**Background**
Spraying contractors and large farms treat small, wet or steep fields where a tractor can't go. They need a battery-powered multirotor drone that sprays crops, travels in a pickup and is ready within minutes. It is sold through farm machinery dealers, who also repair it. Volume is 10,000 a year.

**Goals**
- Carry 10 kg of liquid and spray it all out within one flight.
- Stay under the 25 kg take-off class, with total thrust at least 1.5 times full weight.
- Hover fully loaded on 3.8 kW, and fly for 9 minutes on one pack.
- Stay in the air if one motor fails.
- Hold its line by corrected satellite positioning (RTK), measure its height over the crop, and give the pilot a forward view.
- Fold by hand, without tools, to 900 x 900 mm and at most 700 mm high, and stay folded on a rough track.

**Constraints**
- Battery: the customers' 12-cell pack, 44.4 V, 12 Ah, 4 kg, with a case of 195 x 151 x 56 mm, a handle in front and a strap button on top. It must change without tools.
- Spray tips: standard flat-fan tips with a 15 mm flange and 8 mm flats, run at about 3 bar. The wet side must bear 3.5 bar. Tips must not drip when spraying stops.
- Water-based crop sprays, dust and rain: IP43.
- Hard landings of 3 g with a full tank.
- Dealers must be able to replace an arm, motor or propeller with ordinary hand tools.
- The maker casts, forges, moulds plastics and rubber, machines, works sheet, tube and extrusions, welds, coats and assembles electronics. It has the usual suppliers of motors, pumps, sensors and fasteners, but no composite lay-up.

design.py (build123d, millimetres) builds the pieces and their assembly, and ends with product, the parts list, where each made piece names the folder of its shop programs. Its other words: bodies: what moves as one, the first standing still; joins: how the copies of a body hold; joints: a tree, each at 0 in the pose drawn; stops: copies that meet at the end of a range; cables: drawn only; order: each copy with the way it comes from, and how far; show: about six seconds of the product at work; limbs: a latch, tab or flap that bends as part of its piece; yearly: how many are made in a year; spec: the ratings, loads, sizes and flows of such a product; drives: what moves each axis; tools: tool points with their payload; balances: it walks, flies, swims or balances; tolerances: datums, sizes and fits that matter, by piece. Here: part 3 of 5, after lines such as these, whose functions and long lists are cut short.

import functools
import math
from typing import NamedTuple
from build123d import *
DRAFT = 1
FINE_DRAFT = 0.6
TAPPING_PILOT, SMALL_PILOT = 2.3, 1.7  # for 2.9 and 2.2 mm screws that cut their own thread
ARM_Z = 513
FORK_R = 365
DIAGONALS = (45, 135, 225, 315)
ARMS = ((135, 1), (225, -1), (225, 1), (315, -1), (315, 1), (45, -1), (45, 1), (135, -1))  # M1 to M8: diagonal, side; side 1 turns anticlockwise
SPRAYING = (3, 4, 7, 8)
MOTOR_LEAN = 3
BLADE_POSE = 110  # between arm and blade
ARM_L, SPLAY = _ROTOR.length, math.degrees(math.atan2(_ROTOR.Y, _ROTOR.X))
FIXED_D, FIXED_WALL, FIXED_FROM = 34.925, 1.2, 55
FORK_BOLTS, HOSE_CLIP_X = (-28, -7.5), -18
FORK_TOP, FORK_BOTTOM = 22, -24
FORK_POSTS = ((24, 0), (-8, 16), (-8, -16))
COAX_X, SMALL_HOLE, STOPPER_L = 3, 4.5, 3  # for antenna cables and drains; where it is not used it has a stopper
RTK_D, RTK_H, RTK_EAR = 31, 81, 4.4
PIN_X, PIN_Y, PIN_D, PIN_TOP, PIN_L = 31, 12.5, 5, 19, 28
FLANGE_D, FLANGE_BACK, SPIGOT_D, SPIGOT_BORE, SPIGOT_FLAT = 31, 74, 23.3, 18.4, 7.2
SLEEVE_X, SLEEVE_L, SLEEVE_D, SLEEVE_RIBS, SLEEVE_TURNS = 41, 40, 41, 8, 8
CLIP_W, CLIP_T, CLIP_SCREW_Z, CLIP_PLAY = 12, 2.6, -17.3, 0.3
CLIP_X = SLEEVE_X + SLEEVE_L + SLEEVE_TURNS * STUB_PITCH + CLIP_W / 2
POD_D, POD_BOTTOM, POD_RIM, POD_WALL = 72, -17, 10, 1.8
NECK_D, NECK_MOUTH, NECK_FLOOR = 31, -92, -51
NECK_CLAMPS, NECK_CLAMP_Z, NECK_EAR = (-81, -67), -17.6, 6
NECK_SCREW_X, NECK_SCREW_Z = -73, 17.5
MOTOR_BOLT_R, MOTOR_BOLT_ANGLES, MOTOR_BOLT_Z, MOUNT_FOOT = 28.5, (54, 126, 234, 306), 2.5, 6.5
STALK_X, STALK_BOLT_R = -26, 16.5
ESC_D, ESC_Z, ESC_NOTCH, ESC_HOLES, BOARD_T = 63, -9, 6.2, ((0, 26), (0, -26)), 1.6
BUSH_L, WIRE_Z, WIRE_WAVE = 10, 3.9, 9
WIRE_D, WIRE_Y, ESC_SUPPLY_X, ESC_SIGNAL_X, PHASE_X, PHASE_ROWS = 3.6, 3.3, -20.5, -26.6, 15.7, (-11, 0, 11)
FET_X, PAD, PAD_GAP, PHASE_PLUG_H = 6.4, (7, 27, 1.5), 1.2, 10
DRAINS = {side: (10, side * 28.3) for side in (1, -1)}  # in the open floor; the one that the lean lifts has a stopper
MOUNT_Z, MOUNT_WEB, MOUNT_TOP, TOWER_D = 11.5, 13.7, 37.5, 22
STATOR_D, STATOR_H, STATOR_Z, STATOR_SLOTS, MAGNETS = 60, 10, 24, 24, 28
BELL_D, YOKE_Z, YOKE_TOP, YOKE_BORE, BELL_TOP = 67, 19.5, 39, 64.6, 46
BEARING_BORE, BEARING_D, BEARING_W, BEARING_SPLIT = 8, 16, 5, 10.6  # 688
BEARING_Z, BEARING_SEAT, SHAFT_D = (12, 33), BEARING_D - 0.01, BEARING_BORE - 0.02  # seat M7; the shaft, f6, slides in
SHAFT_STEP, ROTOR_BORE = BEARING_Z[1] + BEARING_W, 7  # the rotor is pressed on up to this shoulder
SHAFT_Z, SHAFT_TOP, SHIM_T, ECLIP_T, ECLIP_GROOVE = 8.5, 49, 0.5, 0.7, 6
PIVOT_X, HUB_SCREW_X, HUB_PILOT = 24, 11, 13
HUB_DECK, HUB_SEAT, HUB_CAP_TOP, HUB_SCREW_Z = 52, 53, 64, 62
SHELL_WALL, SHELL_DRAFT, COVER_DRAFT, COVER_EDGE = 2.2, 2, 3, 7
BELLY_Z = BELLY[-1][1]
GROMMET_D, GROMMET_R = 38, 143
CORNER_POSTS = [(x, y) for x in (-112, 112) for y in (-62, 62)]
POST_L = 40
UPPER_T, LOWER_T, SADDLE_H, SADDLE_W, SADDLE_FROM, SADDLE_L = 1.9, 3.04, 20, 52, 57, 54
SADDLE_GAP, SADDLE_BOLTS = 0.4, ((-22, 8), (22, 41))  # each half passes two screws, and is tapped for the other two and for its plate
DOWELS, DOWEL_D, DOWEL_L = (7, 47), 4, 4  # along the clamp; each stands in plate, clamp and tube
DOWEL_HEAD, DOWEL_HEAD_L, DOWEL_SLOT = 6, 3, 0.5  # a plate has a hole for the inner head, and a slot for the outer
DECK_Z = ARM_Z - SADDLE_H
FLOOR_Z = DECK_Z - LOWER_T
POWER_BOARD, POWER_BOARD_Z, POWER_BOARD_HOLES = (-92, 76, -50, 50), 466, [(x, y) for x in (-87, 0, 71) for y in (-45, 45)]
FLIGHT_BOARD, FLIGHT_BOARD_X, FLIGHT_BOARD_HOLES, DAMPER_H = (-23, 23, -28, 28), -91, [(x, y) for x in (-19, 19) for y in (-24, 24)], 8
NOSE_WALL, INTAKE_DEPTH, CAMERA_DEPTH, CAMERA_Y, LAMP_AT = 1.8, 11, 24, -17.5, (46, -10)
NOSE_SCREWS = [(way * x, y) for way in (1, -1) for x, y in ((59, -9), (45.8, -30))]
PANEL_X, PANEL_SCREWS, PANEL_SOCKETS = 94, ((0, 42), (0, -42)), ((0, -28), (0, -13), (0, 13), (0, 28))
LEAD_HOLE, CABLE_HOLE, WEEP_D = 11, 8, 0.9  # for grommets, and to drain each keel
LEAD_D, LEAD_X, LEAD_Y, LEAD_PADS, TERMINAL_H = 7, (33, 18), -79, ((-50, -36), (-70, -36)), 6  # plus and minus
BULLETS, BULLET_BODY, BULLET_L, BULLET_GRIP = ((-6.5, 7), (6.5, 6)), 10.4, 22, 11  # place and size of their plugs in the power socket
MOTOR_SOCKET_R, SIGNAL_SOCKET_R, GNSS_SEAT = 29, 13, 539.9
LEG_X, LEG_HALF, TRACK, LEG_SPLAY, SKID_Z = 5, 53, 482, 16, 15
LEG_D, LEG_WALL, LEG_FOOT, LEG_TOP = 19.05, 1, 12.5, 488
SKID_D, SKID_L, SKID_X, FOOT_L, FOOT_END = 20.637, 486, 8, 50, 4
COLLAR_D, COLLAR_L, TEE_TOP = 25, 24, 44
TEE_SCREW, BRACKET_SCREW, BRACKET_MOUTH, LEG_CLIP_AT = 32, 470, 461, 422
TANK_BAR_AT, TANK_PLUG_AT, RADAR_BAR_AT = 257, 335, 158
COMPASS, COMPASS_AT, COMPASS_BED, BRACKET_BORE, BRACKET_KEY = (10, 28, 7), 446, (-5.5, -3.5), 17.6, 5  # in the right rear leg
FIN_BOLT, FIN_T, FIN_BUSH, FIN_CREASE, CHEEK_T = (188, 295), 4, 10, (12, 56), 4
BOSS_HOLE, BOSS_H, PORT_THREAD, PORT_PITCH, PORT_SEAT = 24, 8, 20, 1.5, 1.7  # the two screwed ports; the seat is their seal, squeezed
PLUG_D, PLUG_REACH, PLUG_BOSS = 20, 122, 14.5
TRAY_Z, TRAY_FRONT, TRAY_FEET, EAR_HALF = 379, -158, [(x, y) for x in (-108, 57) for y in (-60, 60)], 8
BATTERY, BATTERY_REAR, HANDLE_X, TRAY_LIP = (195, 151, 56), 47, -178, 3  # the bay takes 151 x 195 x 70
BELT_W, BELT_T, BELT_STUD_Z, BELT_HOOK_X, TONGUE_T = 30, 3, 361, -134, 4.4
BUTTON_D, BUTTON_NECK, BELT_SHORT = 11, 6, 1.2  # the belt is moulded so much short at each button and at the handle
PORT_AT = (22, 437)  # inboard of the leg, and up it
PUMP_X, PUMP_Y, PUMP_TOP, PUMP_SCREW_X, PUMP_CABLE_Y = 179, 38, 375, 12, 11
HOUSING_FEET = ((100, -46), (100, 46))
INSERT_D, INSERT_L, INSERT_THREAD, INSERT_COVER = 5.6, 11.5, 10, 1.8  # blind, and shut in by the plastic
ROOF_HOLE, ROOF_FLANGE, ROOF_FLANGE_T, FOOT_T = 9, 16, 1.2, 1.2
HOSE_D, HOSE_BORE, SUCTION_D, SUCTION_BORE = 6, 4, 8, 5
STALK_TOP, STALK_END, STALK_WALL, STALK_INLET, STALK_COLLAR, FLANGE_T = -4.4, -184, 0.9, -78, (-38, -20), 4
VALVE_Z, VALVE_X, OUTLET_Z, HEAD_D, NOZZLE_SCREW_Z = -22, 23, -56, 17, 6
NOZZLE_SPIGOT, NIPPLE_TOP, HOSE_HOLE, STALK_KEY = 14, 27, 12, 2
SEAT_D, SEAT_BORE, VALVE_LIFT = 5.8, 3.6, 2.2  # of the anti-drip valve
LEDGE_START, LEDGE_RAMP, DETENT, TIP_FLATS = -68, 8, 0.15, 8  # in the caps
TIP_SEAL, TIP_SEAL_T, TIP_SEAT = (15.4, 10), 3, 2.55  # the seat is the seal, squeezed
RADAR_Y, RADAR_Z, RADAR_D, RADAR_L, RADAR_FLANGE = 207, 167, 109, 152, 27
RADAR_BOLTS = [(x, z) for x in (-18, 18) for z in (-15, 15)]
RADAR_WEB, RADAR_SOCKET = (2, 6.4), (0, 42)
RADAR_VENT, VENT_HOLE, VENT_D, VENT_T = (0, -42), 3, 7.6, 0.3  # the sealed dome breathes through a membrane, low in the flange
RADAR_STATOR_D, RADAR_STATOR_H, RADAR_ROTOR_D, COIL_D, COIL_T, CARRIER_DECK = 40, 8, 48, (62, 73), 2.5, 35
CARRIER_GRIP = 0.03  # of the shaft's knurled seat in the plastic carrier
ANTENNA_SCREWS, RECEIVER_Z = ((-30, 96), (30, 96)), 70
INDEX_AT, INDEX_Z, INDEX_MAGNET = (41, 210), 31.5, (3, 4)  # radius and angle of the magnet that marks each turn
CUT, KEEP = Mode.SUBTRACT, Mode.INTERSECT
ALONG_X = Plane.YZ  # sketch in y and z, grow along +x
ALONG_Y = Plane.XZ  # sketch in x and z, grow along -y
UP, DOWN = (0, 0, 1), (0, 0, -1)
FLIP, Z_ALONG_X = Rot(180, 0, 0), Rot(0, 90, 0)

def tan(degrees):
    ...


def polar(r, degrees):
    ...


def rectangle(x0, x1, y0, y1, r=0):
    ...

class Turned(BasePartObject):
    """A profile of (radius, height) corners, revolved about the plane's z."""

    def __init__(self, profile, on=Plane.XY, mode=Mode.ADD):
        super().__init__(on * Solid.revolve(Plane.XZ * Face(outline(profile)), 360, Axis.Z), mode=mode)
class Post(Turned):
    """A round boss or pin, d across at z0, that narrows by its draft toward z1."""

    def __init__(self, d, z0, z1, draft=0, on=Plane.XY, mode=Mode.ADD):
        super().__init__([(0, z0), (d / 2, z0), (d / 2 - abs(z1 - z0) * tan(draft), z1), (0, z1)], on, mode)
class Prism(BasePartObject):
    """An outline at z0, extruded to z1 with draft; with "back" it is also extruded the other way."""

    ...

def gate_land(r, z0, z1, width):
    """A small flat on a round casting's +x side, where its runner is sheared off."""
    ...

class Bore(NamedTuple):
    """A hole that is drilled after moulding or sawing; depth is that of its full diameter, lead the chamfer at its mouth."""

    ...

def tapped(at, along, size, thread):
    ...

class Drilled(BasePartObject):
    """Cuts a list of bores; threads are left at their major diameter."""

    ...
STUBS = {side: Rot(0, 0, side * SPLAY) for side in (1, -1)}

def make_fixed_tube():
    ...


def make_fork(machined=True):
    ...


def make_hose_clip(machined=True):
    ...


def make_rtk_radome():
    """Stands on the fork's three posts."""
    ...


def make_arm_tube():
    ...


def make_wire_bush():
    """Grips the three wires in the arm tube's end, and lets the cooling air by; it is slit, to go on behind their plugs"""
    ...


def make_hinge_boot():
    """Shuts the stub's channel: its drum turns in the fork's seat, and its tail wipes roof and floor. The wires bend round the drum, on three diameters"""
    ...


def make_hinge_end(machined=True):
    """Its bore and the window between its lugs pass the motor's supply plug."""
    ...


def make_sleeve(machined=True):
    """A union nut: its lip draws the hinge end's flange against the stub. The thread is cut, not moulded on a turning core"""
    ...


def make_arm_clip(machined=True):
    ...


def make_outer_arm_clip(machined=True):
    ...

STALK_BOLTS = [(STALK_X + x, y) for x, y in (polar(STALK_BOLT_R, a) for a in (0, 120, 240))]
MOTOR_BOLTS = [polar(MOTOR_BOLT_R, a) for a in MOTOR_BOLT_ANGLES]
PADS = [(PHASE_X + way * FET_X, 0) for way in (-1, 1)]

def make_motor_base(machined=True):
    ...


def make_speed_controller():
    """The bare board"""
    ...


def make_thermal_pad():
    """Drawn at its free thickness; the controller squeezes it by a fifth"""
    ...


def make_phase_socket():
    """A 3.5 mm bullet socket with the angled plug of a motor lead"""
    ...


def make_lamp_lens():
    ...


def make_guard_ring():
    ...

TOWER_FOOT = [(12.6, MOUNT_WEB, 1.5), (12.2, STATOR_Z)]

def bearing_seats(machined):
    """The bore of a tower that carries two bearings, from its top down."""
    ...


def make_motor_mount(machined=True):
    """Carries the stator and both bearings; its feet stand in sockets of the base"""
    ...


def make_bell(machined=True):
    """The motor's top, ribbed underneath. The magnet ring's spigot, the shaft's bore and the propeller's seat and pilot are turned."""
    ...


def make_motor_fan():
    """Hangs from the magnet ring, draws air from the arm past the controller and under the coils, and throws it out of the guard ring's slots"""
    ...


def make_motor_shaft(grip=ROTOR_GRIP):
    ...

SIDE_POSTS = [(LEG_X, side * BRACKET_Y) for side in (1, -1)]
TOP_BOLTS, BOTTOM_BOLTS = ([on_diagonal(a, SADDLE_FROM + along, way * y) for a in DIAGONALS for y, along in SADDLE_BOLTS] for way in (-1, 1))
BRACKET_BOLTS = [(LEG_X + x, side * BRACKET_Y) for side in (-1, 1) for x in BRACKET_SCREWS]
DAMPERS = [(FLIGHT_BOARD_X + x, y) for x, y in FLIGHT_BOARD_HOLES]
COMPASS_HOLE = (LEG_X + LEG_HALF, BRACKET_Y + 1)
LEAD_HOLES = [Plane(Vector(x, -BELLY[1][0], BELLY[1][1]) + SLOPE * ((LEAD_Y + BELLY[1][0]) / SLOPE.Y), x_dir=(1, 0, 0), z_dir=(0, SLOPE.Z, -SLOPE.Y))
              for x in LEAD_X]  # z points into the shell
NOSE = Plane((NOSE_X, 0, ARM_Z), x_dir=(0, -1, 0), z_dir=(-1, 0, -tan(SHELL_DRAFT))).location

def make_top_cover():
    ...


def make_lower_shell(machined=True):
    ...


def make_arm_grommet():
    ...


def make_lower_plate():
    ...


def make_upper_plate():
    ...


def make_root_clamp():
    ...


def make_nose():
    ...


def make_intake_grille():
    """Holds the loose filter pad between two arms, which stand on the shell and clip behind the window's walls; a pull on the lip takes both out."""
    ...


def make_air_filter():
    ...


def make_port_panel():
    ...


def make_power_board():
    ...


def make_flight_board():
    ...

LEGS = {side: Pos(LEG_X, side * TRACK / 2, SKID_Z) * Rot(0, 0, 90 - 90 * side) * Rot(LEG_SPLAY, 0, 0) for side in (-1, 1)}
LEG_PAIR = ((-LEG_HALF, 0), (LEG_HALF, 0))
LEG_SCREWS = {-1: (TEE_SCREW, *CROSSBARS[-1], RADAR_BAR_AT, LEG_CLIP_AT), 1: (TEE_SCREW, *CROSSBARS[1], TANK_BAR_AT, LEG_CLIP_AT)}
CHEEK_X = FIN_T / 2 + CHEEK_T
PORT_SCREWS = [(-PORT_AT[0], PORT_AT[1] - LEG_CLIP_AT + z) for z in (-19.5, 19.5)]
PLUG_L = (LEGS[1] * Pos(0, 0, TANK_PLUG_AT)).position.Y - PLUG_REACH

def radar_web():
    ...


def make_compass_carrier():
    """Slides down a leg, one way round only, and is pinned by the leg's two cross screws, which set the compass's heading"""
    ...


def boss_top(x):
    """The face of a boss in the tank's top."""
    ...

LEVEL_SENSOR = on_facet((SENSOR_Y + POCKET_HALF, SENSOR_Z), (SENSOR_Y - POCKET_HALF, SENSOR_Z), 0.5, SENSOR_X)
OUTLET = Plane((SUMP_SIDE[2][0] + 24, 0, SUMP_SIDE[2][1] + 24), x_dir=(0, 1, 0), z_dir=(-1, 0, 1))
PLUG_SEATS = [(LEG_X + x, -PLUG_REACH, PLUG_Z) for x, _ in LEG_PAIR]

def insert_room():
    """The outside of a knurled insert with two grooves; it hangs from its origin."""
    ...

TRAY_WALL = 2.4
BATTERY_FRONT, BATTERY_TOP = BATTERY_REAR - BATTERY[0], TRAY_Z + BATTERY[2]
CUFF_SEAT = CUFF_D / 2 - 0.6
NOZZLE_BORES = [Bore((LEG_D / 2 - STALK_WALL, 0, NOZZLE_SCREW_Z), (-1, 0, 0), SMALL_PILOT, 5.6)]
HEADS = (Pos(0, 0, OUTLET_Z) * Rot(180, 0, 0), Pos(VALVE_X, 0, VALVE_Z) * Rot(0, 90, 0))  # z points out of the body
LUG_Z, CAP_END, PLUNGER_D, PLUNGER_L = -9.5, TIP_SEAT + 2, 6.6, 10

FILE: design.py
def barbed(bore, end):
    """The profile of a nipple for a hose of that bore, from its end down."""
    return [(bore / 2 + step, end - z) for k in (0, 4.5) for step, z in ((0.3, k), (0.9, k + 4), (0.3, k + 4))]


def nozzle_rooms():
    """Valve chamber, inlet and outlet. The inlet feeds a ring round the valve's seat, and only the seat's bore leads on to the tip."""
    feed, floor, private = 4.2, VALVE_X - 14, Mode.PRIVATE
    with BuildPart(mode=private) as chamber:
        with Locations((0, 0, VALVE_Z)):
            Turned([(0, -1.5), (SEAT_BORE / 2 - 0.25, -1.5), (SEAT_BORE / 2, VALVE_X), (SEAT_D / 2, VALVE_X), (SEAT_D / 2 + 0.15, floor), (5.7, floor),
                    (5.85, VALVE_X), (12, VALVE_X), (12, VALVE_X + 30), (0, VALVE_X + 30)], ALONG_X)
        with Locations((0, 0, VALVE_Z + feed + 0.15)):
            Post(2.6, floor, -1.3, 0.55, ALONG_X)
    inlet = Turned([(0, VALVE_Z + feed), (1.2, VALVE_Z + feed), (1.65, NIPPLE_TOP), (12, NIPPLE_TOP), (12, NIPPLE_TOP + 30), (0, NIPPLE_TOP + 30)], mode=private)
    outlet = Turned([(0, VALVE_Z), (1.5, VALVE_Z), (1.7, OUTLET_Z + 17), (4.8, OUTLET_Z + 14), (5, OUTLET_Z), (12, OUTLET_Z), (12, OUTLET_Z - 30),
                     (0, OUTLET_Z - 30)], mode=private)
    return [inlet, outlet, chamber.part]


def make_nozzle_body(machined=True):
    spigot = LEG_D / 2 - STALK_WALL - 0.08
    with BuildPart() as body:
        # barbed nipple for a 6 x 4 hose, spigot for the stalk, shoulder and stem
        Turned([(0, NIPPLE_TOP), *barbed(HOSE_BORE, NIPPLE_TOP), (2.3, NOZZLE_SPIGOT), (spigot - 0.5, NOZZLE_SPIGOT), (spigot, NOZZLE_SPIGOT - 0.5), (spigot, 0),
                (10.6, 0), (10.6, -2.5), (4.5, -3.5), (4.5, OUTLET_Z + 18), (0, OUTLET_Z + 18)])
        for way in (1, -1):
            Prism(rectangle(-12, 12, 1, NOZZLE_SPIGOT - 2.5), way * 1.5, way * 12, -FINE_DRAFT, on=ALONG_Y, mode=CUT)
        Post(8, -1, NOZZLE_SPIGOT - 1)
        with Locations((0, 0, NOZZLE_SCREW_Z)):
            Post(4.6, 2, spigot - 0.35, on=ALONG_X)
        for head in HEADS:
            with Locations(head):
                Turned([(0, 0), (HEAD_D / 2, 0), (HEAD_D / 2, -15.5), (4, -19), (0, -19)])
                Prism(rectangle(-10, 10, -2.8, 2.8, 1), LUG_Z, LUG_Z + 3)
        with Locations((0, 0, VALVE_Z + 1.8)):
            Post(10.6, VALVE_X - 16, -3.5, DRAFT, ALONG_X)
        for room in nozzle_rooms():
            add(room, mode=CUT)
        if machined:
            Drilled(NOZZLE_BORES)
    return body.part


def ledge_sector(edge, start):
    return [(0, 0), polar(14, start), polar(17, -25), (14, edge), (0, edge)]


def cap_windows(top):
    """The room over each of the two ledges that take the body's lugs; its floor is a ramp, and then level."""
    low, inside, private = LUG_Z - 1.5, HEAD_D / 2 + 0.2, Mode.PRIVATE
    lean = (top - low) * tan(FINE_DRAFT)
    ramp = Prism([(3.4, LUG_Z), (-6, LUG_Z - 9.4 * tan(LEDGE_RAMP)), (-6, LUG_Z + 1), (3.4, LUG_Z + 1)], 4, 14, on=ALONG_X, mode=private)
    room = (Rot(0, 0, LEDGE_START + 22) * ramp + Post(40, LUG_Z, top, mode=private)) & Prism(ledge_sector(2.95, LEDGE_START - 1), low, top, -FINE_DRAFT, mode=private)
    room &= Turned([(inside, low), (10.9, low), (10.9 + lean, top), (inside - lean, top)], mode=private)
    return [room, Rot(0, 0, 180) * room]


def quarter_turn_cap(flats):
    """Draws a 15 mm flange onto its seal; flats: the width of its opening."""
    rim, top = LUG_Z - 2.5, CAP_END + 2.2
    with BuildPart() as cap:
        # each lug climbs a ramp, passes a detent and stops at a rib
        with PolarLocations(0, 2):
            Prism(ledge_sector(5.5, LEDGE_START), 0.9, rim, FINE_DRAFT)
        Turned([(HEAD_D / 2 + 0.15, 1.5), (11.4, 1.5), (11.4, rim), (HEAD_D / 2 + 0.3, rim)], mode=KEEP)
        Turned([(0, CAP_END), (0, top), (12.6, top, 1), (13, rim), (10.8, rim), (10.5, 0.7), (7.65, 0.8), (7.6, CAP_END)])
        add(Post(10.6, CAP_END, top, mode=Mode.PRIVATE) & Prism(rectangle(-6, 6, -flats / 2, flats / 2), CAP_END, top, mode=Mode.PRIVATE), mode=CUT)
        add(cap_windows(top), mode=CUT)
        with PolarLocations(0, 2):
            Prism([(-4, LUG_Z - 0.1), (-2.8, LUG_Z - 0.1), (-3.3, LUG_Z + DETENT)], HEAD_D / 2 + 0.3, 10.6, on=ALONG_X)
        with PolarLocations(0, 2, 90):
            Prism(rectangle(11.5, 17.5, -1.7, 1.7, 1), rim, top - 3, DRAFT)
    return cap.part


def make_nozzle_cap():
    """Its slot takes the flats of the usual fan tip, and so sets the fan."""
    return quarter_turn_cap(TIP_FLATS + 0.3)


def make_valve_cap():
    return quarter_turn_cap(12)


def make_tip_seal():
    with BuildPart() as seal:
        Turned(rectangle(TIP_SEAL[1] / 2, TIP_SEAL[0] / 2, 0, TIP_SEAL_T))
    return seal.part


# ---------------------------------------------------------------- radar
RADAR = Plane((LEG_X, -RADAR_Y, RADAR_Z), x_dir=(1, 0, 0), z_dir=(0, -1, 0)).location
RADAR_SEAT = RADAR.inverse() * LEGS[-1] * Pos(0, 0, RADAR_BAR_AT)  # the bracket, as the radar sees it
RADAR_SCREWS = [Pos(x, RADAR_WEB[0] + abs(z) * tan(0.55), z) * Rot(90, 0, 0) for x, z in RADAR_BOLTS]
_RADAR_FEET = [(RADAR_SEAT * Pos(x, RADAR_WEB[1] - abs(z) * tan(0.55), z)).position for x, z in RADAR_BOLTS]
_RADAR_INWARD = tuple((RADAR_SEAT * Pos(0, 1, 0)).position - RADAR_SEAT.position)
RADAR_BASE_BORES = [*(tapped(tuple(p), _RADAR_INWARD, 3, 6.5) for p in _RADAR_FEET),
                    *(Bore((*at, RADAR_FLANGE - 4), UP, d, 6) for at, d in ((RADAR_SOCKET, 9), (RADAR_VENT, VENT_HOLE)))]
SPIGOT_R, SPIGOT_TOP, RING_GROOVE, BEAD_GROOVE = 52.2, RADAR_FLANGE + 9, (31.5, 34.2, 50.75), (RADAR_FLANGE, RADAR_FLANGE + 2.5, 51.6)
COIL_SEAT = CARRIER_DECK - 2 * COIL_T - 1.3
CARRIER_BORES = [Bore((0, 0, SHAFT_STEP), UP, ROTOR_BORE, 11.6, ream=True), Bore((*polar(*INDEX_AT), INDEX_Z), UP, INDEX_MAGNET[0] + 0.1, INDEX_MAGNET[1]),
                 *(Bore((x, 2, z), (0, -1, 0), SMALL_PILOT, 7) for x, z in ANTENNA_SCREWS)]


def make_radar_base(machined=True):
    under, (ring0, ring1, ring), (bead0, bead1, bead) = RADAR_FLANGE - 3, RING_GROOVE, BEAD_GROOVE
    spigot = [(bead, bead0), (bead, bead1), (SPIGOT_R, bead1), (SPIGOT_R, ring0), (ring, ring0), (ring, ring1), (SPIGOT_R, ring1),
              (SPIGOT_R, SPIGOT_TOP - 0.6), (SPIGOT_R - 0.6, SPIGOT_TOP)] if machined else [
        (SPIGOT_R + 0.5, RADAR_FLANGE), (SPIGOT_R + 0.3, SPIGOT_TOP)]
    tower = [*TOWER_FOOT, (TOWER_D / 2, STATOR_Z), (TOWER_D / 2 - 0.2, MOUNT_TOP), *bearing_seats(machined)]
    with BuildPart() as base:
        Turned([(29.6, MOUNT_Z), (30, -15), (31.6, -15), (32.4, under, 2), (RADAR_D / 2, under), (RADAR_D / 2 - 0.1, RADAR_FLANGE), *spigot, (49, SPIGOT_TOP),
                (48.7, RADAR_FLANGE - 1), (30.2, RADAR_FLANGE - 1, 2), (29.8, MOUNT_WEB), *tower])
        add(gate_land(RADAR_D / 2, under, under + 2.8, 9.4))
        with PolarLocations(0, 10):
            Prism(rectangle(31, 40, -1.2, 1.2), under + 0.5, 8, DRAFT)
        with PolarLocations(sum(COIL_D) / 4, 6):
            Post(4, RADAR_FLANGE - 1.5, COIL_SEAT, 3)
        with Locations(*((p.X, p.Y - 1) for p in _RADAR_FEET)):
            Prism(rectangle(-3.7, 3.7, -4.6, 4.6, 3.4), MOUNT_Z + 0.5, -15, FINE_DRAFT)
        add(RADAR_SEAT * (radar_web() + Prism(rectangle(-60, 60, -30, 4), -40, 40, mode=Mode.PRIVATE)), mode=CUT)
        if machined:
            Drilled(RADAR_BASE_BORES)
    return base.part


def make_radar_dome():
    r, bore, bead = RADAR_D / 2, SPIGOT_R + 0.1, BEAD_GROOVE[1]
    with BuildPart() as dome:
        Turned([(0, RADAR_L), (r - 16, RADAR_L), (r - 15, RADAR_L - 0.4), (r - 2, RADAR_L - 0.8, 10), (r, RADAR_FLANGE), (bore + 0.1, RADAR_FLANGE),
                (bore - 0.45, bead - 1), (bore - 0.45, bead - 0.1), (bore + 0.1, bead + 0.3), (bore, SPIGOT_TOP + 1),
                (r - 4, RADAR_L - 2.6, 8), (0, RADAR_L - 2)])
    return dome.part


def make_radar_shaft():
    """Its top is knurled."""
    return make_motor_shaft(CARRIER_GRIP)


def make_radar_carrier(machined=True):
    """Turns the antenna"""
    cup, foot, deck = RADAR_ROTOR_D / 2 + 0.05, SHAFT_STEP, CARRIER_DECK
    with BuildPart() as carrier:
        Prism(rectangle(-38, 38, -2.2, 2.2), deck + 1, 142, 0.55)
        for x, z in ANTENNA_SCREWS:
            Prism(rectangle(x - 2.7, x + 2.7, -4, 0), deck + 1, z + 4, 0.55)
        Turned([(0, SHAFT_TOP + 4), (7.2, SHAFT_TOP + 3), (7.4, 44), (cup + 2, 43), (cup + 2.2, deck), (0, deck)], mode=CUT)
        Turned([(ROTOR_BORE / 2 - 0.3, foot), (5.1, foot), (5.2, foot + 1), (7, foot + 1.5), (7.1, 42), (cup - 1.5, 42), (cup - 1.4, 37), (cup, 37), (cup + 0.14, STATOR_Z),
                (cup + 2.2, STATOR_Z), (cup + 2.4, deck), (COIL_D[1] / 2, deck), (COIL_D[1] / 2, deck + 2),
                (cup + 2.6, deck + 2), (cup + 2.4, 44.2), (7.8, 44.2), (7.6, SHAFT_TOP + 4.2), (0, SHAFT_TOP + 4.2), (0, SHAFT_TOP + 1),
                (ROTOR_BORE / 2 - 0.45, SHAFT_TOP + 1)])
        # arm and boss for the index magnet
        with Locations(Rot(0, 0, INDEX_AT[1]) * Pos(INDEX_AT[0], 0)):
            Prism(rectangle(-7, 0, -3, 3), deck, deck + 2)
            for end in (INDEX_Z, deck + 2.5):
                Post(7, deck + 1, end, DRAFT)
        if machined:
            Drilled(CARRIER_BORES)
    return carrier.part


# ---------------------------------------------------------------- bought parts
def shank(d, length):
    return [(d / 2, 0), (d / 2, 0.12 * d - length), (0.38 * d, -length), (0, -length)]


def socket_screw(profile, top, across_flats, depth):
    with BuildPart() as screw:
        Turned(profile)
        with BuildSketch(Plane.XY.offset(top)):
            RegularPolygon(across_flats / 2, 6, major_radius=False)
        extrude(amount=-depth, mode=CUT)
    return screw.part


@functools.cache
def cap_screw(d, length):
    """ISO 4762"""
    head, key = {3: (5.5, 2.5), 4: (7, 3)}[d]
    return socket_screw([(0, d), (0.45 * head, d), (head / 2, 0.9 * d), (head / 2, 0), *shank(d, length)], d, key, 0.55 * d)


@functools.cache
def button_screw(d, length):
    """ISO 7380 M3"""
    return socket_screw([(0, 1.65), (1.25, 1.65), (2.6, 0.66), (2.85, 0.25), (2.85, 0), *shank(d, length)], 1.65, 2, 1.1)


def shoulder_screw(length, thread, head):
    """A 5 mm shoulder over an M4 thread; the origin is under the head."""
    return socket_screw([(0, head), (4.1, head), (4.5, head - 0.4), (4.5, 0), (PIN_D / 2, 0), (PIN_D / 2, -length),
                         *((r, z - length) for r, z in shank(4, thread))], head, 2.5, 2)


@functools.cache
def tapping_screw(d, length):
    head, high = round(1.9 * d, 1), round(0.83 * d, 1)
    with BuildPart() as screw:
        Turned([(0, high), (0.33 * head, high), (head / 2, 0.58 * high), (head / 2, 0), (d / 2, 0), (d / 2, 0.8 * d - length), (0.1 * d, -length),
                (0, -length)])
        with Locations((0, 0, high)), PolarLocations(0, 2, 0, 180):
            Box(0.5 * head, 0.2 * d, high, mode=CUT)
    return screw.part


def ring(bore, outside, z0, z1):
    with BuildPart() as part:
        Turned(rectangle(bore / 2, outside / 2, z0, z1))
    return part.part


def block(size, radius=2):
    with BuildPart() as part:
        Prism(rectangle(-size[0] / 2, size[0] / 2, -size[1] / 2, size[1] / 2, radius), 0, size[2])
        chamfer(part.edges().group_by(Axis.Z)[-1], 0.6)
    return part.part


def dowel():
    """A locating pin whose head seats on its origin, and has a lead-in."""
    r, head = DOWEL_D / 2, DOWEL_HEAD / 2
    with BuildPart() as pin:
        Turned([(0, DOWEL_HEAD_L), (head - 0.5, DOWEL_HEAD_L), (head, DOWEL_HEAD_L - 1), (head, 0), (r, 0), (r, 0.3 - DOWEL_L), (r - 0.3, -DOWEL_L),
                (0, -DOWEL_L)])
    return pin.part


def stopper(bore=0):
    """Stands flush in its hole; z points in."""
    with BuildPart() as plug:
        Turned([(bore / 2, 0), (SMALL_HOLE / 2 + 0.2, 0), (SMALL_HOLE / 2, STOPPER_L), (bore / 2, STOPPER_L)])
    return plug.part


def make_index_magnet():
    with BuildPart() as magnet:
        Post(INDEX_MAGNET[0], 0, INDEX_MAGNET[1])
    return magnet.part


def hexagon(across_flats):
    return [polar(across_flats / math.sqrt(3), 60 * k) for k in range(6)]


def lock_nut(d, across_flats):
    """ISO 10511"""
    with BuildPart() as nut:
        Prism(hexagon(across_flats), 0, 0.8 * d)
        Turned([(0, 0.8 * d), (0.47 * across_flats, 0.8 * d), (0.4 * across_flats, d + 1), (0, d + 1)])
        Post(d, 0, d + 1, mode=CUT)
    return nut.part


def make_tank_insert():
    with BuildPart() as insert:
        add(insert_room())
        Post(3, 0, -INSERT_THREAD, mode=CUT)
    return insert.part


def make_hose_clamp():
    """Drawn shut, round the hose on the nozzle's upper barb."""
    r = HOSE_D / 2
    with BuildPart() as clamp:
        Post(HOSE_D + 1, 0, 5)
        Prism(rectangle(0, r + 2.8, -1.8, 1.8, 0.8), 0, 5)
        Post(HOSE_D - 0.2, 0, 5, mode=CUT)
    return clamp.part


def cable_grommet(bore, hole, panel):
    r = hole / 2
    with BuildPart() as grommet:
        Turned([(bore / 2, 1.5), (r + 1.5, 1.5, 0.6), (r + 1.5, 0), (r, 0), (r, -panel), (r + 0.8, -panel), (r + 0.2, -panel - 1.5), (bore / 2, -panel - 1.5)])
    return grommet.part


def make_hose_grommet():
    """Drawn as it sits, bent to the stalk's wall."""
    r, inside = LEG_D / 2, LEG_D / 2 - STALK_WALL
    with BuildPart() as grommet:
        for d, r0, r1 in ((HOSE_HOLE + 2.5, r, r + 0.9), (HOSE_HOLE, inside, r), (HOSE_HOLE + 1, inside - 0.7, inside)):
            add(Post(d, 0, -LEG_D, on=ALONG_X, mode=Mode.PRIVATE) & Turned(rectangle(r0, r1, -LEG_D, LEG_D), mode=Mode.PRIVATE))
        Post(HOSE_HOLE - 2, 0, -LEG_D, on=ALONG_X, mode=CUT)
    return grommet.part


def make_dust_cap():
    """Keeps spray from the radar's inner bearing"""
    with BuildPart() as cap:
        Turned([(0, -5), (10, -5, 1), (10, 0), (8.6, 0), (8.6, -4), (0, -4)])
    return cap.part


def standoff(stud):
    with BuildPart() as post:
        Prism(hexagon(5.5), 0, POST_L)
        Post(3, POST_L, POST_L - 9, mode=CUT)
        if stud:
            Turned([(0, 0), *shank(3, stud)])
        else:
            Post(3, 0, 9, mode=CUT)
    return post.part


def make_eclip():
    with BuildPart() as clip:
        Turned(rectangle(ECLIP_GROOVE / 2, 6, 0, ECLIP_T))
        Prism([(0, -2.6), (7, -2.6), (7, 2.6), (0, 2.6)], 0, ECLIP_T, mode=CUT)
    return clip.part


def stator(d, height, slots):
    """Laminations with their coils."""
    with BuildPart() as part:
        Turned(rectangle(TOWER_D / 2 + 0.02, 0.3 * d + 1, 0, height))
        with PolarLocations(0, slots):
            Prism(rectangle(0.3 * d + 0.5, d / 2 - 1.2, -0.85 * d / slots, 0.85 * d / slots), -2.5, height + 2.5)
            Prism(rectangle(d / 2 - 1.3, d / 2 - 0.2, -1.2 * d / slots, 1.2 * d / slots), 0, height)
    return part.part


def magnet_ring(outside, bore, stator_d, z0, z1, height, magnets):
    with BuildPart() as part:
        Turned(rectangle(bore / 2, outside / 2, z0, z1))
        with PolarLocations(0, magnets):
            Prism(rectangle(stator_d / 2 + 0.3, bore / 2 + 0.1, -1.25 * stator_d / magnets, 1.25 * stator_d / magnets), STATOR_Z, STATOR_Z + height + 1)
    return part.part


def make_radio_antenna():
    with BuildPart() as antenna:
        Turned([(0, 6), (2.5, 6), (2.5, 0), (4.4, 0), (4.4, -10), (3.6, -11), (3.6, -15), (4.75, -16), (4.75, -94, 4), (0, -94)])
    return antenna.part


def make_damper():
    top = DAMPER_H + BOARD_T
    with BuildPart() as damper:
        Turned([(0, -LOWER_T - 1.6), (1.6, -LOWER_T - 1.6), (2.6, -LOWER_T), (2, -LOWER_T), (2, 0), (3, 0), (3.8, DAMPER_H / 2, 3), (2.6, DAMPER_H),
                (1.6, DAMPER_H), (1.6, top), (2.2, top), (1.2, top + 1.6), (0, top + 1.6)])
    return damper.part


def make_camera():
    """The origin is where the body meets the nose's wall."""
    with BuildPart() as camera:
        Prism(rectangle(-11, 11, -11, 11, 5), 0, -14)
        Turned([(0, 0), (10, 0), (10, 3, 0.6), (7.5, 3), (7.2, 2.2), (0, 3.2)])
    return camera.part


def make_headlamp():
    with BuildPart() as lamp:
        Prism(rectangle(-7, 7, -6, 6, 1), 0, -7)
        Prism(rectangle(-5.9, 5.9, -4.9, 4.9, 1), 0, NOSE_WALL)
    return lamp.part


def make_panel_socket():
    """The origin is on the outer face of its panel."""
    with BuildPart() as socket:
        Turned([(0, 10), (5, 10), (5.46, 8), (5.46, 0), (6.8, 0), (6.8, -2), (4, -2), (4, 5), (0, 5)])
    return socket.part


def make_panel_plug():
    with BuildPart() as plug:
        Turned([(0, 4.5), (4.01, 4.5), (4.01, -2), (6.2, -2), (6.2, -9), (5, -10), (5, -20, 2), (0, -20)])
        with Locations((0, 0, -15)):
            Post(8, 0, 14, 4, ALONG_X)
    return plug.part


def make_usb_socket():
    with BuildPart() as socket:
        Prism(rectangle(-4.45, 4.45, -1.95, 1.95, 1), -2.5, 0)
        Prism(rectangle(-6, 6, -4, 4, 1), 0, 6)
        Prism(rectangle(-3.5, 3.5, -1, 1), -2.5, 2.5, mode=CUT)
    return socket.part


PORT = LEGS[-1] * Pos(LEG_HALF + 2, 0, LEG_CLIP_AT) * Rot(0, -FINE_DRAFT, 0) * Pos(0, -PORT_AT[0], PORT_AT[1] - LEG_CLIP_AT)  # x points forward
PORT_DEPTH, PLUG_LENGTH = 22, 32
PORT_BOLTS = [z - PORT_AT[1] + LEG_CLIP_AT for _, z in PORT_SCREWS]


def make_power_socket():
    with BuildPart() as socket:
        Prism(rectangle(-8.5, 8.5, -24, 24, 3), 0, PORT_DEPTH, on=ALONG_X)
        Prism(rectangle(-6, 6, -16, 16, 5), PORT_DEPTH - 9, PORT_DEPTH, on=ALONG_X, mode=CUT)
        with Locations(*((0, 0, z) for z in PORT_BOLTS)):
            Post(3, 0, 8, on=ALONG_X, mode=CUT)
        for z, d in BULLETS:
            with Locations((0, 0, z)):
                Post(d, 0, BULLET_GRIP + 0.5, on=ALONG_X, mode=CUT)
    return socket.part


def bullet_plug(d):
    """Its insulated body passes the belly's hole before the grommet goes in; the sprung pin points along +x"""
    r, body = d / 2 + 0.01, BULLET_BODY / 2
    with BuildPart() as plug:
        Turned([(0, BULLET_GRIP), (r - 0.8, BULLET_GRIP), (r, BULLET_GRIP - 1), (r, 0), (body, 0), (body, 5 - BULLET_L), (LEAD_D / 2 + 0.6, -BULLET_L),
                (0, -BULLET_L)], ALONG_X)
    return plug.part


LEAD_ROOT = (HANDLE_X + 2, -61, TRAY_Z + 25)


def button(neck):
    """The profile of a belt button, from its top down."""
    return [(0, neck + 2.5), (BUTTON_D / 2 - 2, neck + 2.5), (BUTTON_D / 2, neck + 0.6), (BUTTON_D / 2, neck), (BUTTON_NECK / 2, neck), (BUTTON_NECK / 2, 0)]


def make_battery():
    width, front = BATTERY[1], BATTERY_FRONT
    with BuildPart() as pack:
        Prism(rectangle(-width / 2, width / 2, TRAY_Z, BATTERY_TOP, 5), front, BATTERY_REAR, on=ALONG_X)
        fillet(pack.edges().group_by(Axis.X)[-1], 3)
        # handle between two horns; the left horn holds the lead
        with Locations((0, -60, 0), (0, 60, 0)):
            Prism(rectangle(-15, 15, TRAY_Z + 1, BATTERY_TOP - 1, 4), front, HANDLE_X + 2, 3, on=ALONG_X)
        Prism(rectangle(HANDLE_X, HANDLE_X + 13, TRAY_Z + 3, BATTERY_TOP, 5), -47, 47, on=ALONG_Y)
        with Locations((0, -36), (0, 36)):
            Prism(rectangle(front + 22, BATTERY_REAR - 15, -9, 9, 4), BATTERY_TOP - 1.5, BATTERY_TOP, mode=CUT)
        # a bumper on each horn, and the two screws that hold the lead
        with Locations((0, -60), (0, 60)):
            Prism(rectangle(HANDLE_X + 8, front + 6, -8, 8, 2), BATTERY_TOP - 5, BATTERY_TOP + 2, 10)
        with Locations(*((0, LEAD_ROOT[1] - 4, LEAD_ROOT[2] + rise) for rise in (-17, 20))):
            Post(5.5, HANDLE_X + 2, HANDLE_X + 0.5, 20, on=ALONG_X)
        with Locations((BELT_HOOK_X, 0, BATTERY_TOP)):
            Turned([*button(BELT_T), (0, 0)])
    return pack.part


def make_battery_lead():
    """The ribbed lead with its plug, as it lies when plugged in: out of the horn, half a turn, and back along the battery."""
    root, end, ribs, turn_x = Vector(LEAD_ROOT), (PORT * Pos(PORT_DEPTH + PLUG_LENGTH, 0, 0)).position, 13, -194
    span = Vector(0, end.Y - root.Y, end.Z - root.Z)
    bend = Axis(Vector(turn_x, root.Y, root.Z) + span / 2, span.cross(Vector(1, 0, 0)))
    disc = lambda r: Face(Wire.make_circle(r, Plane((turn_x, root.Y, root.Z), x_dir=span, z_dir=(1, 0, 0))))
    with BuildPart() as lead:
        add(Solid.revolve(disc(8), 180, bend))
        add([Solid.revolve(disc(10), 90 / ribs, bend).rotate(bend, (k + 0.25) * 180 / ribs) for k in range(ribs)])
        for start in (root, end):
            reach = start.X - turn_x
            steps = 2 * round(reach / 7) + 1
            Turned([(0, 0), *((8 + 2 * (k % 2), reach * (k + e) / steps) for k in range(steps) for e in (0, 1)), (0, reach)],
                   Plane((turn_x, start.Y, start.Z), x_dir=span * (1 if start is root else -1), z_dir=(1, 0, 0)))
        with Locations(PORT):
            Prism(rectangle(-10.5, 10.5, -20, 20, 5), PORT_DEPTH, PORT_DEPTH + PLUG_LENGTH + 1, 1, on=ALONG_X)
            Prism(rectangle(-6.01, 6.01, -16.01, 16.01, 5), PORT_DEPTH - 8, PORT_DEPTH, on=ALONG_X)
    return lead.part


def make_belt_stud():
    with BuildPart() as stud:
        Turned([*button(BELT_T + 0.3), *shank(3, 9)])
    return stud.part


PUMP_INLET, PUMP_OUTLETS, PUMP_L = (-13, 0), ((12, -12), (12, 12)), 126


def nipple(bore):
    """Hangs from its origin, 14 long, with the union nut that squeezes the hose on its barbs."""
    with BuildPart(mode=Mode.PRIVATE) as part:
        Turned([(0, 14), *barbed(bore, 14), (bore / 2 + 0.3, 0), (0, 0)])
        Prism(hexagon(bore + 7), 0, 5)
        Post(bore - 1, 0, 14, mode=CUT)
    return FLIP * part.part


def pump_rotor_profile(play):
    return [(0, 0), (2.5 + play, 0), (2.5 + play, play - 12), (13 + play, play - 12), (13 + play, -54 - play), (2.5 + play, -54 - play),
            (2.5 + play, -80 - play), (0, -80 - play)]


def make_pump():
    """Hangs from its origin: motor, head and three nipples."""
    with BuildPart() as pump:
        Turned([(0, 0), (20, 0, 2), (20, -64), (0, -64)])
        Prism(rectangle(-22, 22, -23, 23, 8), -64, -98)
        Prism(rectangle(-20, 20, -21, 21, 8), -98, 14 - PUMP_L, 5)
        add(Pos(*PUMP_INLET, 14 - PUMP_L) * nipple(SUCTION_BORE))
        add([Pos(*p, 14 - PUMP_L) * nipple(HOSE_BORE) for p in PUMP_OUTLETS])
        Turned(pump_rotor_profile(0.04), mode=CUT)
        with PolarLocations(PUMP_SCREW_X, 2):
            Post(3, 0, -8, mode=CUT)
    return pump.part


def make_pump_rotor():
    with BuildPart() as rotor:
        Turned([(0, -1), (2.5, -1), *pump_rotor_profile(0)[2:]])
    return rotor.part


OUTLET_NIPPLES = ((-8, 0), (8, 0))


def make_tank_boss():
    """Is spun into the tank's wall until it welds; z points into the tank"""
    with BuildPart() as boss:
        Turned([(PORT_THREAD / 2, 1.5), (BOSS_HOLE / 2 - 0.05, 1.5), (BOSS_HOLE / 2 - 0.05, 0), (16, 0), (16, -3), (14, -3.5), (14, -BOSS_H),
                (PORT_THREAD / 2, -BOSS_H)])
    return boss.part


PORT_STEM = [(PORT_THREAD / 2 - 0.8, PORT_SEAT + BOSS_H), (PORT_THREAD / 2, PORT_SEAT + BOSS_H - 0.8), (PORT_THREAD / 2, 0)]


def make_tank_outlet():
    """Screws into its boss, and ends flush with the wall at the foot of the sump; taken out, it drains the tank."""
    with BuildPart() as outlet:
        Turned([(0, PORT_SEAT + BOSS_H), *PORT_STEM, (19, 0), (19, -10, 3), (0, -10)])
        with PolarLocations(18.5, 12):
            Post(4, -1, -7)
        add([Pos(*p, -10) * nipple(SUCTION_BORE) for p in OUTLET_NIPPLES])
        Post(16, PORT_SEAT + BOSS_H, -6, mode=CUT)
        with Locations(*OUTLET_NIPPLES):
            Post(SUCTION_BORE - 1, -4, -10, mode=CUT)
    return outlet.part


def make_level_sensor():
    with BuildPart() as sensor:
        Turned([(0, 32), (5, 32), (5.5, PORT_SEAT + BOSS_H), *PORT_STEM, (14, 0), (14, -2), (0, -2)])
        Prism(hexagon(21), -2, -9, 4)
    return sensor.part


def make_supply_terminal():
    """An angled terminal: its pin is soldered in the power board, and the lead is crimped in its side"""
    with BuildPart() as terminal:
        Turned([(0, -BOARD_T), (LEAD_D / 2, -BOARD_T), (LEAD_D / 2, 0), (5.5, 0), (5.5, TERMINAL_H + 4.5, 1), (0, TERMINAL_H + 4.5)])
        with Locations((0, 0, TERMINAL_H)):
            Post(LEAD_D + 1.5, 0, 8, on=ALONG_Y)
    return terminal.part


def make_cap_vent():
    with BuildPart() as vent:
        Turned([(1, 3.4), (5.5, 3.4, 0.5), (5.5, 2.4), (3.03, 2.4), (3.03, -0.1), (3.35, -0.1), (2.4, -3), (1, -3)])
    return vent.part


def make_spray_tip():
    with BuildPart() as tip:
        Turned([(3, 0), (7.5, 0), (7.5, 2), (5.1, 2), (5.1, 10.5, 2), (0.4, 10.5), (0.4, 8), (3, 5)])
        Prism([(0, 8.6), (1.4, 11), (-1.4, 11)], -6, 6, on=ALONG_X, mode=CUT)
        with PolarLocations(0, 2):
            Prism(rectangle(-6, 6, TIP_FLATS / 2, 6), 2, 11, mode=CUT)
    return tip.part


def make_bleed_valve():
    """The housing of the anti-drip valve, with its bleed screw."""
    with BuildPart() as valve:
        Turned([(0, 0), (7.5, 0), (7.5, 2), (5.1, 2), (5.1, 12), (3, 12), (3, 13), (5, 13, 1), (5, 19, 1), (3, 19), (3, 21.5, 1), (0, 21.5)])
        Post(PLUNGER_D + 0.1, 0, PLUNGER_L - TIP_SEAT + VALVE_LIFT, mode=CUT)
    return valve.part


def make_valve_plunger():
    """The valve's spring presses it on the seat until the pump gives 0.7 bar."""
    with BuildPart() as plunger:
        Post(PLUNGER_D, 0, PLUNGER_L)
    return plunger.part

def make_radar_socket():
    with BuildPart() as socket:
        Turned([(0, 4.5), (4.3, 4.5), (4.46, 2), (4.46, 0), (6, 0), (6, -14, 1), (3.5, -14), (3, -20), (0, -20)])
    return socket.part


def make_radar_vent():
    """Passes air but no water, so that heat and height put no pressure on the dome's bead"""
    with BuildPart() as vent:
        Post(VENT_D, 0, VENT_T)
    return vent.part


def make_radar_antenna():
    """The board's back lies on y = 0."""
    with BuildPart() as antenna:
        Prism(rectangle(-37, 37, 56, 138, 3), 0, -2, on=ALONG_Y)
        with Locations(*((x, 0, 0) for x in (-18, -6, 6, 18))):
            Prism(rectangle(-3, 3, 62, 132), -2, -2.6, on=ALONG_Y)
        with Locations(*((x, 0, z) for x, z in ANTENNA_SCREWS)):
            Post(2.4, 0, -2, on=ALONG_Y, mode=CUT)
    return antenna.part


def make_radar_oring():
    with BuildPart() as oring:
        Torus(51.55, 1)
    return oring.part


# ---------------------------------------------------------------- where things stand
def onto(at, out):
    """The place of a screw whose head bears at that point and stands out that way."""
    return Plane(at, z_dir=out).location


SIDES = [side for _, side in ARMS]
FORKS = [Rot(0, 0, a) * Pos(FORK_R, 0, ARM_Z) for a in DIAGONALS]
ROOTS = [Rot(0, 0, a) * Pos(0, 0, ARM_Z) for a in DIAGONALS]
ARM_AT = [FORKS[DIAGONALS.index(a)] * STUBS[side] for a, side in ARMS]
PODS = [arm * Pos(ARM_L, 0) * Rot(side * MOTOR_LEAN, 0, 0) for arm, side in zip(ARM_AT, SIDES)]
CLIPS = [pod * Pos(CLIP_X - ARM_L, 0) for pod in PODS]
PROPS = [pod * Rot(0, 0, -side * BLADE_POSE) for pod, side in zip(PODS, SIDES)]
PIVOTS = [prop * Rot(0, 0, turn) * Pos(PIVOT_X, 0) for prop in PROPS for turn in (0, 180)]
STALKS = [PODS[m - 1] * Pos(STALK_X, 0, POD_BOTTOM) * Rot(-SIDES[m - 1] * MOTOR_LEAN, 0, 0) for m in SPRAYING]
NOZZLES = [stalk * Pos(0, 0, STALK_END) for stalk in STALKS]
SPINDLES = [*PODS, RADAR]
RTK_FORKS, RADIO_FORKS = FORKS[0::2], FORKS[1::2]
LEG_AT = [LEGS[side] * Pos(*p) for side in LEGS for p in LEG_PAIR]  # left rear, left front, right front, right rear
CABLE_CLIP = LEG_AT[0] * Pos(0, 0, TANK_PLUG_AT + COLLAR_L / 2 + 3)
LEG_CLIPS = [LEG_AT[k] * Pos(0, 0, LEG_CLIP_AT) * Rot(0, turn, 0) for k, turn in ((0, 0), (2, 0), (3, 180))]
SKIDS = [Pos(SKID_X, side * TRACK / 2, SKID_Z) * Z_ALONG_X for side in LEGS]
PANEL = Pos(PANEL_X, 0, BELLY_Z)
PUMPS = [Pos(PUMP_X, y, PUMP_TOP) for y in (-PUMP_Y, PUMP_Y)]
CAMERA = NOSE * Pos(0, CAMERA_Y + 1, CAMERA_DEPTH - NOSE_WALL)
HEADLAMPS = [NOSE * Pos(way * LAMP_AT[0], LAMP_AT[1], 16 - NOSE_WALL) for way in (1, -1)]
ROOF_Z = ARM_Z + SADDLE_H + UPPER_T
RADIO_AT, RECEIVER_AT = (88, 0), (0, -80)
ANTENNA = RADAR * Pos(0, 2.2, CARRIER_DECK + 1) * Rot(0.55, 0, 0) * Pos(0, 0, -CARRIER_DECK - 1)
ROOF_BOSSES = [Pos(x, y, boss_top(x)) for x, y in (*TRAY_FEET, *HOUSING_FEET)]
HINGES = [arm * Rot(90 + 90 * side, 0, 0) for arm, side in zip(ARM_AT, SIDES)]
FORK_UNDER, FORK_OVER = Pos(COAX_X, 0, FORK_BOTTOM), Pos(COAX_X, 0, FORK_TOP) * FLIP
STOPPERS = [*(pod * Pos(*DRAINS[side], POD_BOTTOM) for pod, side in zip(PODS, SIDES)), *(fork * end for fork, end in zip(FORKS, (FORK_UNDER, FORK_OVER) * 2))]
NECK_EAR_FACE = NECK_EAR + 0.05
TANK_PORTS = [port.location for port in (OUTLET, LEVEL_SENSOR)]
TANK_OUTLET, SENSOR = (port * Pos(0, 0, -BOSS_H - PORT_SEAT) for port in TANK_PORTS)
RECEIVER = RADAR * Pos(0, -2.2, CARRIER_DECK + 1) * Rot(-0.55, 0, 0) * Pos(0, 0, RECEIVER_Z - CARRIER_DECK - 1) * Rot(90, 0, 0)
INDEX = RADAR * Rot(0, 0, INDEX_AT[1]) * Pos(INDEX_AT[0], 0)

# Screws in tapped metal are set with removable thread locker.
SCREWS = {  # name: standard and size, places
    "Fork bolt": ("ISO4762 M3x45", [fork * Pos(x, 0, FORK_TOP) for fork in FORKS for x in FORK_BOLTS]),
    "Hose clip screw": ("ISO7380 M3x8", [fork * Pos(HOSE_CLIP_X, 0, FORK_BOTTOM - 2.5) * FLIP for fork in FORKS]),
    "Radome screw": ("ISO7380 M3x10", [fork * Pos(*p, FORK_TOP + RTK_EAR) for fork in RTK_FORKS for p in FORK_POSTS]),
    "Clip screw": ("ISO7380 M3x10", [at * Pos(0, 0, CLIP_SCREW_Z) * FLIP for at in CLIPS]),
    "Neck clamp screw": ("ISO4762 M3x12", [pod * onto((x, -NECK_EAR_FACE, NECK_CLAMP_Z), (0, -1, 0)) for pod in PODS for x in NECK_CLAMPS]),
    "Neck screw": ("ISO7380 M3x6", [pod * Pos(NECK_SCREW_X, 0, NECK_SCREW_Z) for pod in PODS]),
    "Controller screw": ("ISO7380 M3x6", [pod * Pos(*p, ESC_Z + BOARD_T) for pod in PODS for p in ESC_HOLES]),
    "Motor screw": ("ISO4762 M3x10", [pod * Pos(*p, MOTOR_BOLT_Z) * FLIP for pod in PODS for p in MOTOR_BOLTS]),
    "Hub screw": ("ISO7380 M3x22", [prop * Pos(way * HUB_SCREW_X, 0, HUB_SCREW_Z) for prop in PROPS for way in (1, -1)]),
    "Sprinkler screw": ("ISO7380 M3x8", [PODS[m - 1] * Pos(*p, POD_BOTTOM - FLANGE_T) * FLIP for m in SPRAYING for p in STALK_BOLTS]),
    "Nozzle screw": ("TAPPING 2.2x6.5", [nozzle * onto((CUFF_SEAT, 0, NOZZLE_SCREW_Z), (1, 0, 0)) for nozzle in NOZZLES]),
    "Clamp bolt": ("ISO7380 M3x30", [root * Rot(roll, 0, 0) * Pos(SADDLE_FROM + along, y, SADDLE_H) for root in ROOTS for roll in (0, 180)
                                     for y, along in SADDLE_BOLTS]),
    "Frame bolt": ("ISO7380 M3x8", [*(Pos(*p, ROOF_Z) for p in TOP_BOLTS), *(Pos(*p, FLOOR_Z) * FLIP for p in BOTTOM_BOLTS)]),
    "Cover screw": ("ISO7380 M3x8", [Pos(*p, DECK_Z + POST_L + 2) for p in CORNER_POSTS + SIDE_POSTS]),
    "Shell screw": ("ISO4762 M3x10", [Pos(*p, FLOOR_Z - 2) * FLIP for p in CORNER_POSTS]),
    "Nose screw": ("TAPPING 2.9x9.5", [NOSE * Pos(*p, -SHELL_WALL) * FLIP for p in NOSE_SCREWS]),
    "Panel screw": ("TAPPING 2.9x9.5", [PANEL * Pos(*p, -2.5) * FLIP for p in PANEL_SCREWS]),
    "Power board screw": ("TAPPING 2.9x8", [Pos(*p, POWER_BOARD_Z + BOARD_T) for p in POWER_BOARD_HOLES]),
    "Bracket screw": ("ISO4762 M3x8", [Pos(*p, DECK_Z) for p in BRACKET_BOLTS]),
    "Leg screw": ("TAPPING 2.9x25", [LEGS[side] * onto((x, COLLAR_D / 2 + 0.02, at), (0, 1, 0)) for side in LEGS for at in LEG_SCREWS[side]
                                      for x, _ in LEG_PAIR]),
    "Leg bolt": ("ISO7380 M3x30", [leg * onto((0, COLLAR_D / 2 + 0.02, BRACKET_SCREW), (0, 1, 0)) for leg in LEG_AT]),
    "Port screw": ("ISO7380 M3x10", [PORT * onto((-4 + 2 * (z + PORT_AT[1] - LEG_CLIP_AT) * tan(FINE_DRAFT), 0, z), (-1, 0, 0)) for z in PORT_BOLTS]),
    "Plug bolt": ("ISO4762 M3x50", [onto((x, -PLUG_REACH - PLUG_L - PLUG_BOSS, z), (0, -1, 0)) for x, _, z in PLUG_SEATS]),
    "Fin bolt": ("ISO4762 M4x20", [onto((LEG_X - CHEEK_X, *FIN_BOLT), (-1, 0, 0))]),
    "Tray screw": ("ISO7380 M3x10", [*(Pos(x, y, boss_top(x) + FOOT_T) for x, y in TRAY_FEET), *(Pos(*p, PUMP_TOP + TRAY_WALL) for p in HOUSING_FEET)]),
    "Pump screw": ("ISO7380 M3x8", [pump * Pos(way * PUMP_SCREW_X, 0, TRAY_WALL) for pump in PUMPS for way in (1, -1)]),
    "Radar screw": ("ISO7380 M3x10", [LEGS[-1] * Pos(0, 0, RADAR_BAR_AT) * place for place in RADAR_SCREWS]),
    "Antenna screw": ("TAPPING 2.2x6.5", [ANTENNA * onto((x, 2, z), (0, 1, 0)) for x, z in ANTENNA_SCREWS]),
}


def screws(name):
    (kind, size), places = SCREWS[name][0].split(), SCREWS[name][1]
    d, length = map(float, size.lstrip("M").split("x"))
    return copies({"ISO4762": cap_screw, "ISO7380": button_screw, "TAPPING": tapping_screw}[kind](d, length), places)


def copies(piece, places):
    return [Part(piece.wrapped.Moved(place.wrapped)) for place in places]


if __name__ == "__main__":
    assembly = Compound(children=[
        Pos(0, 0, FLOOR_Z) * make_lower_plate(),  # Lower plate-1
        Pos(0, 0, ARM_Z + SADDLE_H) * make_upper_plate(),  # Upper plate-1
        *copies(make_root_clamp(), [root * Rot(roll, 0, 0) * Pos(SADDLE_FROM, 0) * ALONG_X.location for roll in (180, 0) for root in ROOTS]),  # Root clamp
        *screws("Clamp bolt"),  # Clamp bolt
        *copies(dowel(), [root * Rot(roll, 0, 0) * Pos(SADDLE_FROM + along, 0, SADDLE_H) for roll in (180, 0) for root in ROOTS for along in DOWELS]),  # Dowel
        *screws("Frame bolt"),  # Frame bolt
        Location() * make_top_cover(),  # Top cover-1
        Location() * make_lower_shell(),  # Lower shell-1
        *copies(standoff(0), [Pos(*p, DECK_Z) for p in CORNER_POSTS]),  # Corner post
        *copies(standoff(8), [Pos(*p, DECK_Z) for p in SIDE_POSTS]),  # Side post
        *screws("Cover screw"),  # Cover screw
        *screws("Shell screw"),  # Shell screw
        NOSE * make_nose(),  # Nose-1
        NOSE * make_intake_grille(),  # Intake grille-1
        NOSE * make_air_filter(),  # Air filter-1
        CAMERA * make_camera(),  # Camera-1
        *copies(make_headlamp(), HEADLAMPS),  # Headlamp
        *screws("Nose screw"),  # Nose screw
        PANEL * make_port_panel(),  # Port panel-1
        *copies(make_panel_socket(), [PANEL * Pos(*p, -2.5) for p in PANEL_SOCKETS]),  # Panel socket
        *copies(make_panel_plug(), [PANEL * Pos(*p, -2.5) for p in PANEL_SOCKETS]),  # Panel plug
        PANEL * make_usb_socket(),  # USB socket-1
        *screws("Panel screw"),  # Panel screw
        Pos(0, 0, POWER_BOARD_Z) * make_power_board(),  # Power board-1
        *copies(make_supply_terminal(), [Pos(*p, POWER_BOARD_Z + BOARD_T) for p in LEAD_PADS]),  # Supply terminal
        *screws("Power board screw"),  # Power board screw
        Pos(FLIGHT_BOARD_X, 0, DECK_Z + DAMPER_H) * make_flight_board(),  # Flight board-1
        *copies(make_damper(), [Pos(*p, DECK_Z) for p in DAMPERS]),  # Damper
        Pos(*RADIO_AT, DECK_Z) * block((40, 46, 14)),  # Radio module-1
        Pos(*RECEIVER_AT, DECK_Z) * block((42, 32, 12)),  # RTK receiver-1
        Pos(0, 0, GNSS_SEAT) * FLIP * block((36, 36, 4.6)),  # Satellite receiver-1
        LEG_AT[3] * make_compass_carrier(),  # Compass carrier-1
        LEG_AT[3] * Pos(0, COMPASS_BED[1], COMPASS_AT) * Rot(-90, 0, 0) * block(COMPASS, 1),  # Compass-1
        Pos(*COMPASS_HOLE, DECK_Z) * cable_grommet(4, CABLE_HOLE, LOWER_T),  # Compass grommet-1
        *copies(cable_grommet(LEAD_D + 0.2, LEAD_HOLE, SHELL_WALL), [hole.location * FLIP for hole in LEAD_HOLES]),  # Lead grommet

        *copies(make_fixed_tube(), [root * Pos(FIXED_FROM, 0) * Z_ALONG_X for root in ROOTS]),  # Fixed tube
        *copies(make_arm_grommet(), [root * Pos(GROMMET_R, 0) * Z_ALONG_X for root in ROOTS]),  # Arm grommet
        *copies(make_fork(), FORKS),  # Fork
        *screws("Fork bolt"),  # Fork bolt
        *copies(make_hose_clip(), [fork * Pos(HOSE_CLIP_X, 0, FORK_BOTTOM) for fork in FORKS]),  # Hose clip
        *screws("Hose clip screw"),  # Hose clip screw
        *copies(make_rtk_radome(), [fork * Pos(COAX_X, 0, FORK_TOP) for fork in RTK_FORKS]),  # RTK radome
        *copies(ring(4, 24, -60, 0), [fork * Pos(COAX_X, 0, FORK_TOP + RTK_H - 1.8) for fork in RTK_FORKS]),  # RTK antenna
        *screws("Radome screw"),  # Radome screw
        *copies(make_radio_antenna(), [fork * Pos(*FORK_POSTS[0], FORK_BOTTOM) for fork in RADIO_FORKS]),  # Radio antenna
        *copies(stopper(2), [fork * FORK_UNDER for fork in RADIO_FORKS]),  # Coax bush
        *copies(stopper(), STOPPERS),  # Stopper

        *copies(make_hinge_end(), HINGES),  # Hinge end
        *copies(make_hinge_boot(), HINGES),  # Hinge boot
        *copies(shoulder_screw(PIN_L, 8, 2.6), [arm * Pos(PIN_X, side * PIN_Y, PIN_TOP) for arm, side in zip(ARM_AT, SIDES)]),  # Hinge pin
        *copies(make_sleeve(), [arm * Pos(SLEEVE_X, 0) * Z_ALONG_X for arm in ARM_AT]),  # Sleeve
        *copies(make_arm_tube(), [pod * Pos(FLANGE_BACK - ARM_L, 0) * FLIP * Z_ALONG_X for pod in PODS]),  # Arm tube
        *copies(make_wire_bush(), [pod * Pos(NECK_FLOOR - BUSH_L, 0) * Z_ALONG_X for pod in PODS]),  # Wire bush
        *copies(make_arm_clip(), CLIPS[0::2]),  # Arm clip
        *copies(make_outer_arm_clip(), CLIPS[1::2]),  # Outer arm clip
        *screws("Clip screw"),  # Clip screw
        *copies(make_motor_base(), PODS),  # Motor base
        *screws("Neck clamp screw"),  # Neck clamp screw
        *screws("Neck screw"),  # Neck screw
        *copies(make_lamp_lens(), PODS),  # Lamp lens
        *copies(make_speed_controller(), [pod * Pos(0, 0, ESC_Z) for pod in PODS]),  # Speed controller
        *copies(make_thermal_pad(), [pod * Pos(*p, ESC_Z - PAD_GAP) for pod in PODS for p in PADS]),  # Thermal pad
        *copies(make_phase_socket(), [pod * Pos(PHASE_X, y, ESC_Z + BOARD_T) for pod in PODS for y in PHASE_ROWS]),  # Phase socket
        *screws("Controller screw"),  # Controller screw
        *copies(make_guard_ring(), PODS),  # Guard ring
        *copies(make_motor_mount(), PODS),  # Motor mount
        *screws("Motor screw"),  # Motor screw
        *copies(stator(STATOR_D, STATOR_H, STATOR_SLOTS), [pod * Pos(0, 0, STATOR_Z) for pod in PODS]),  # Stator
        *copies(magnet_ring(BELL_D, YOKE_BORE, STATOR_D, YOKE_Z, YOKE_TOP, STATOR_H, MAGNETS), PROPS),  # Magnet ring
        *copies(make_motor_fan(), PROPS),  # Motor fan
        *copies(make_bell(), PROPS),  # Bell
        *copies(make_motor_shaft(), PODS),  # Motor shaft
        *copies(ring(BEARING_SPLIT + 0.1, BEARING_D, 0, BEARING_W), [at * Pos(0, 0, z) for at in SPINDLES for z in BEARING_Z]),  # Bearing outer ring
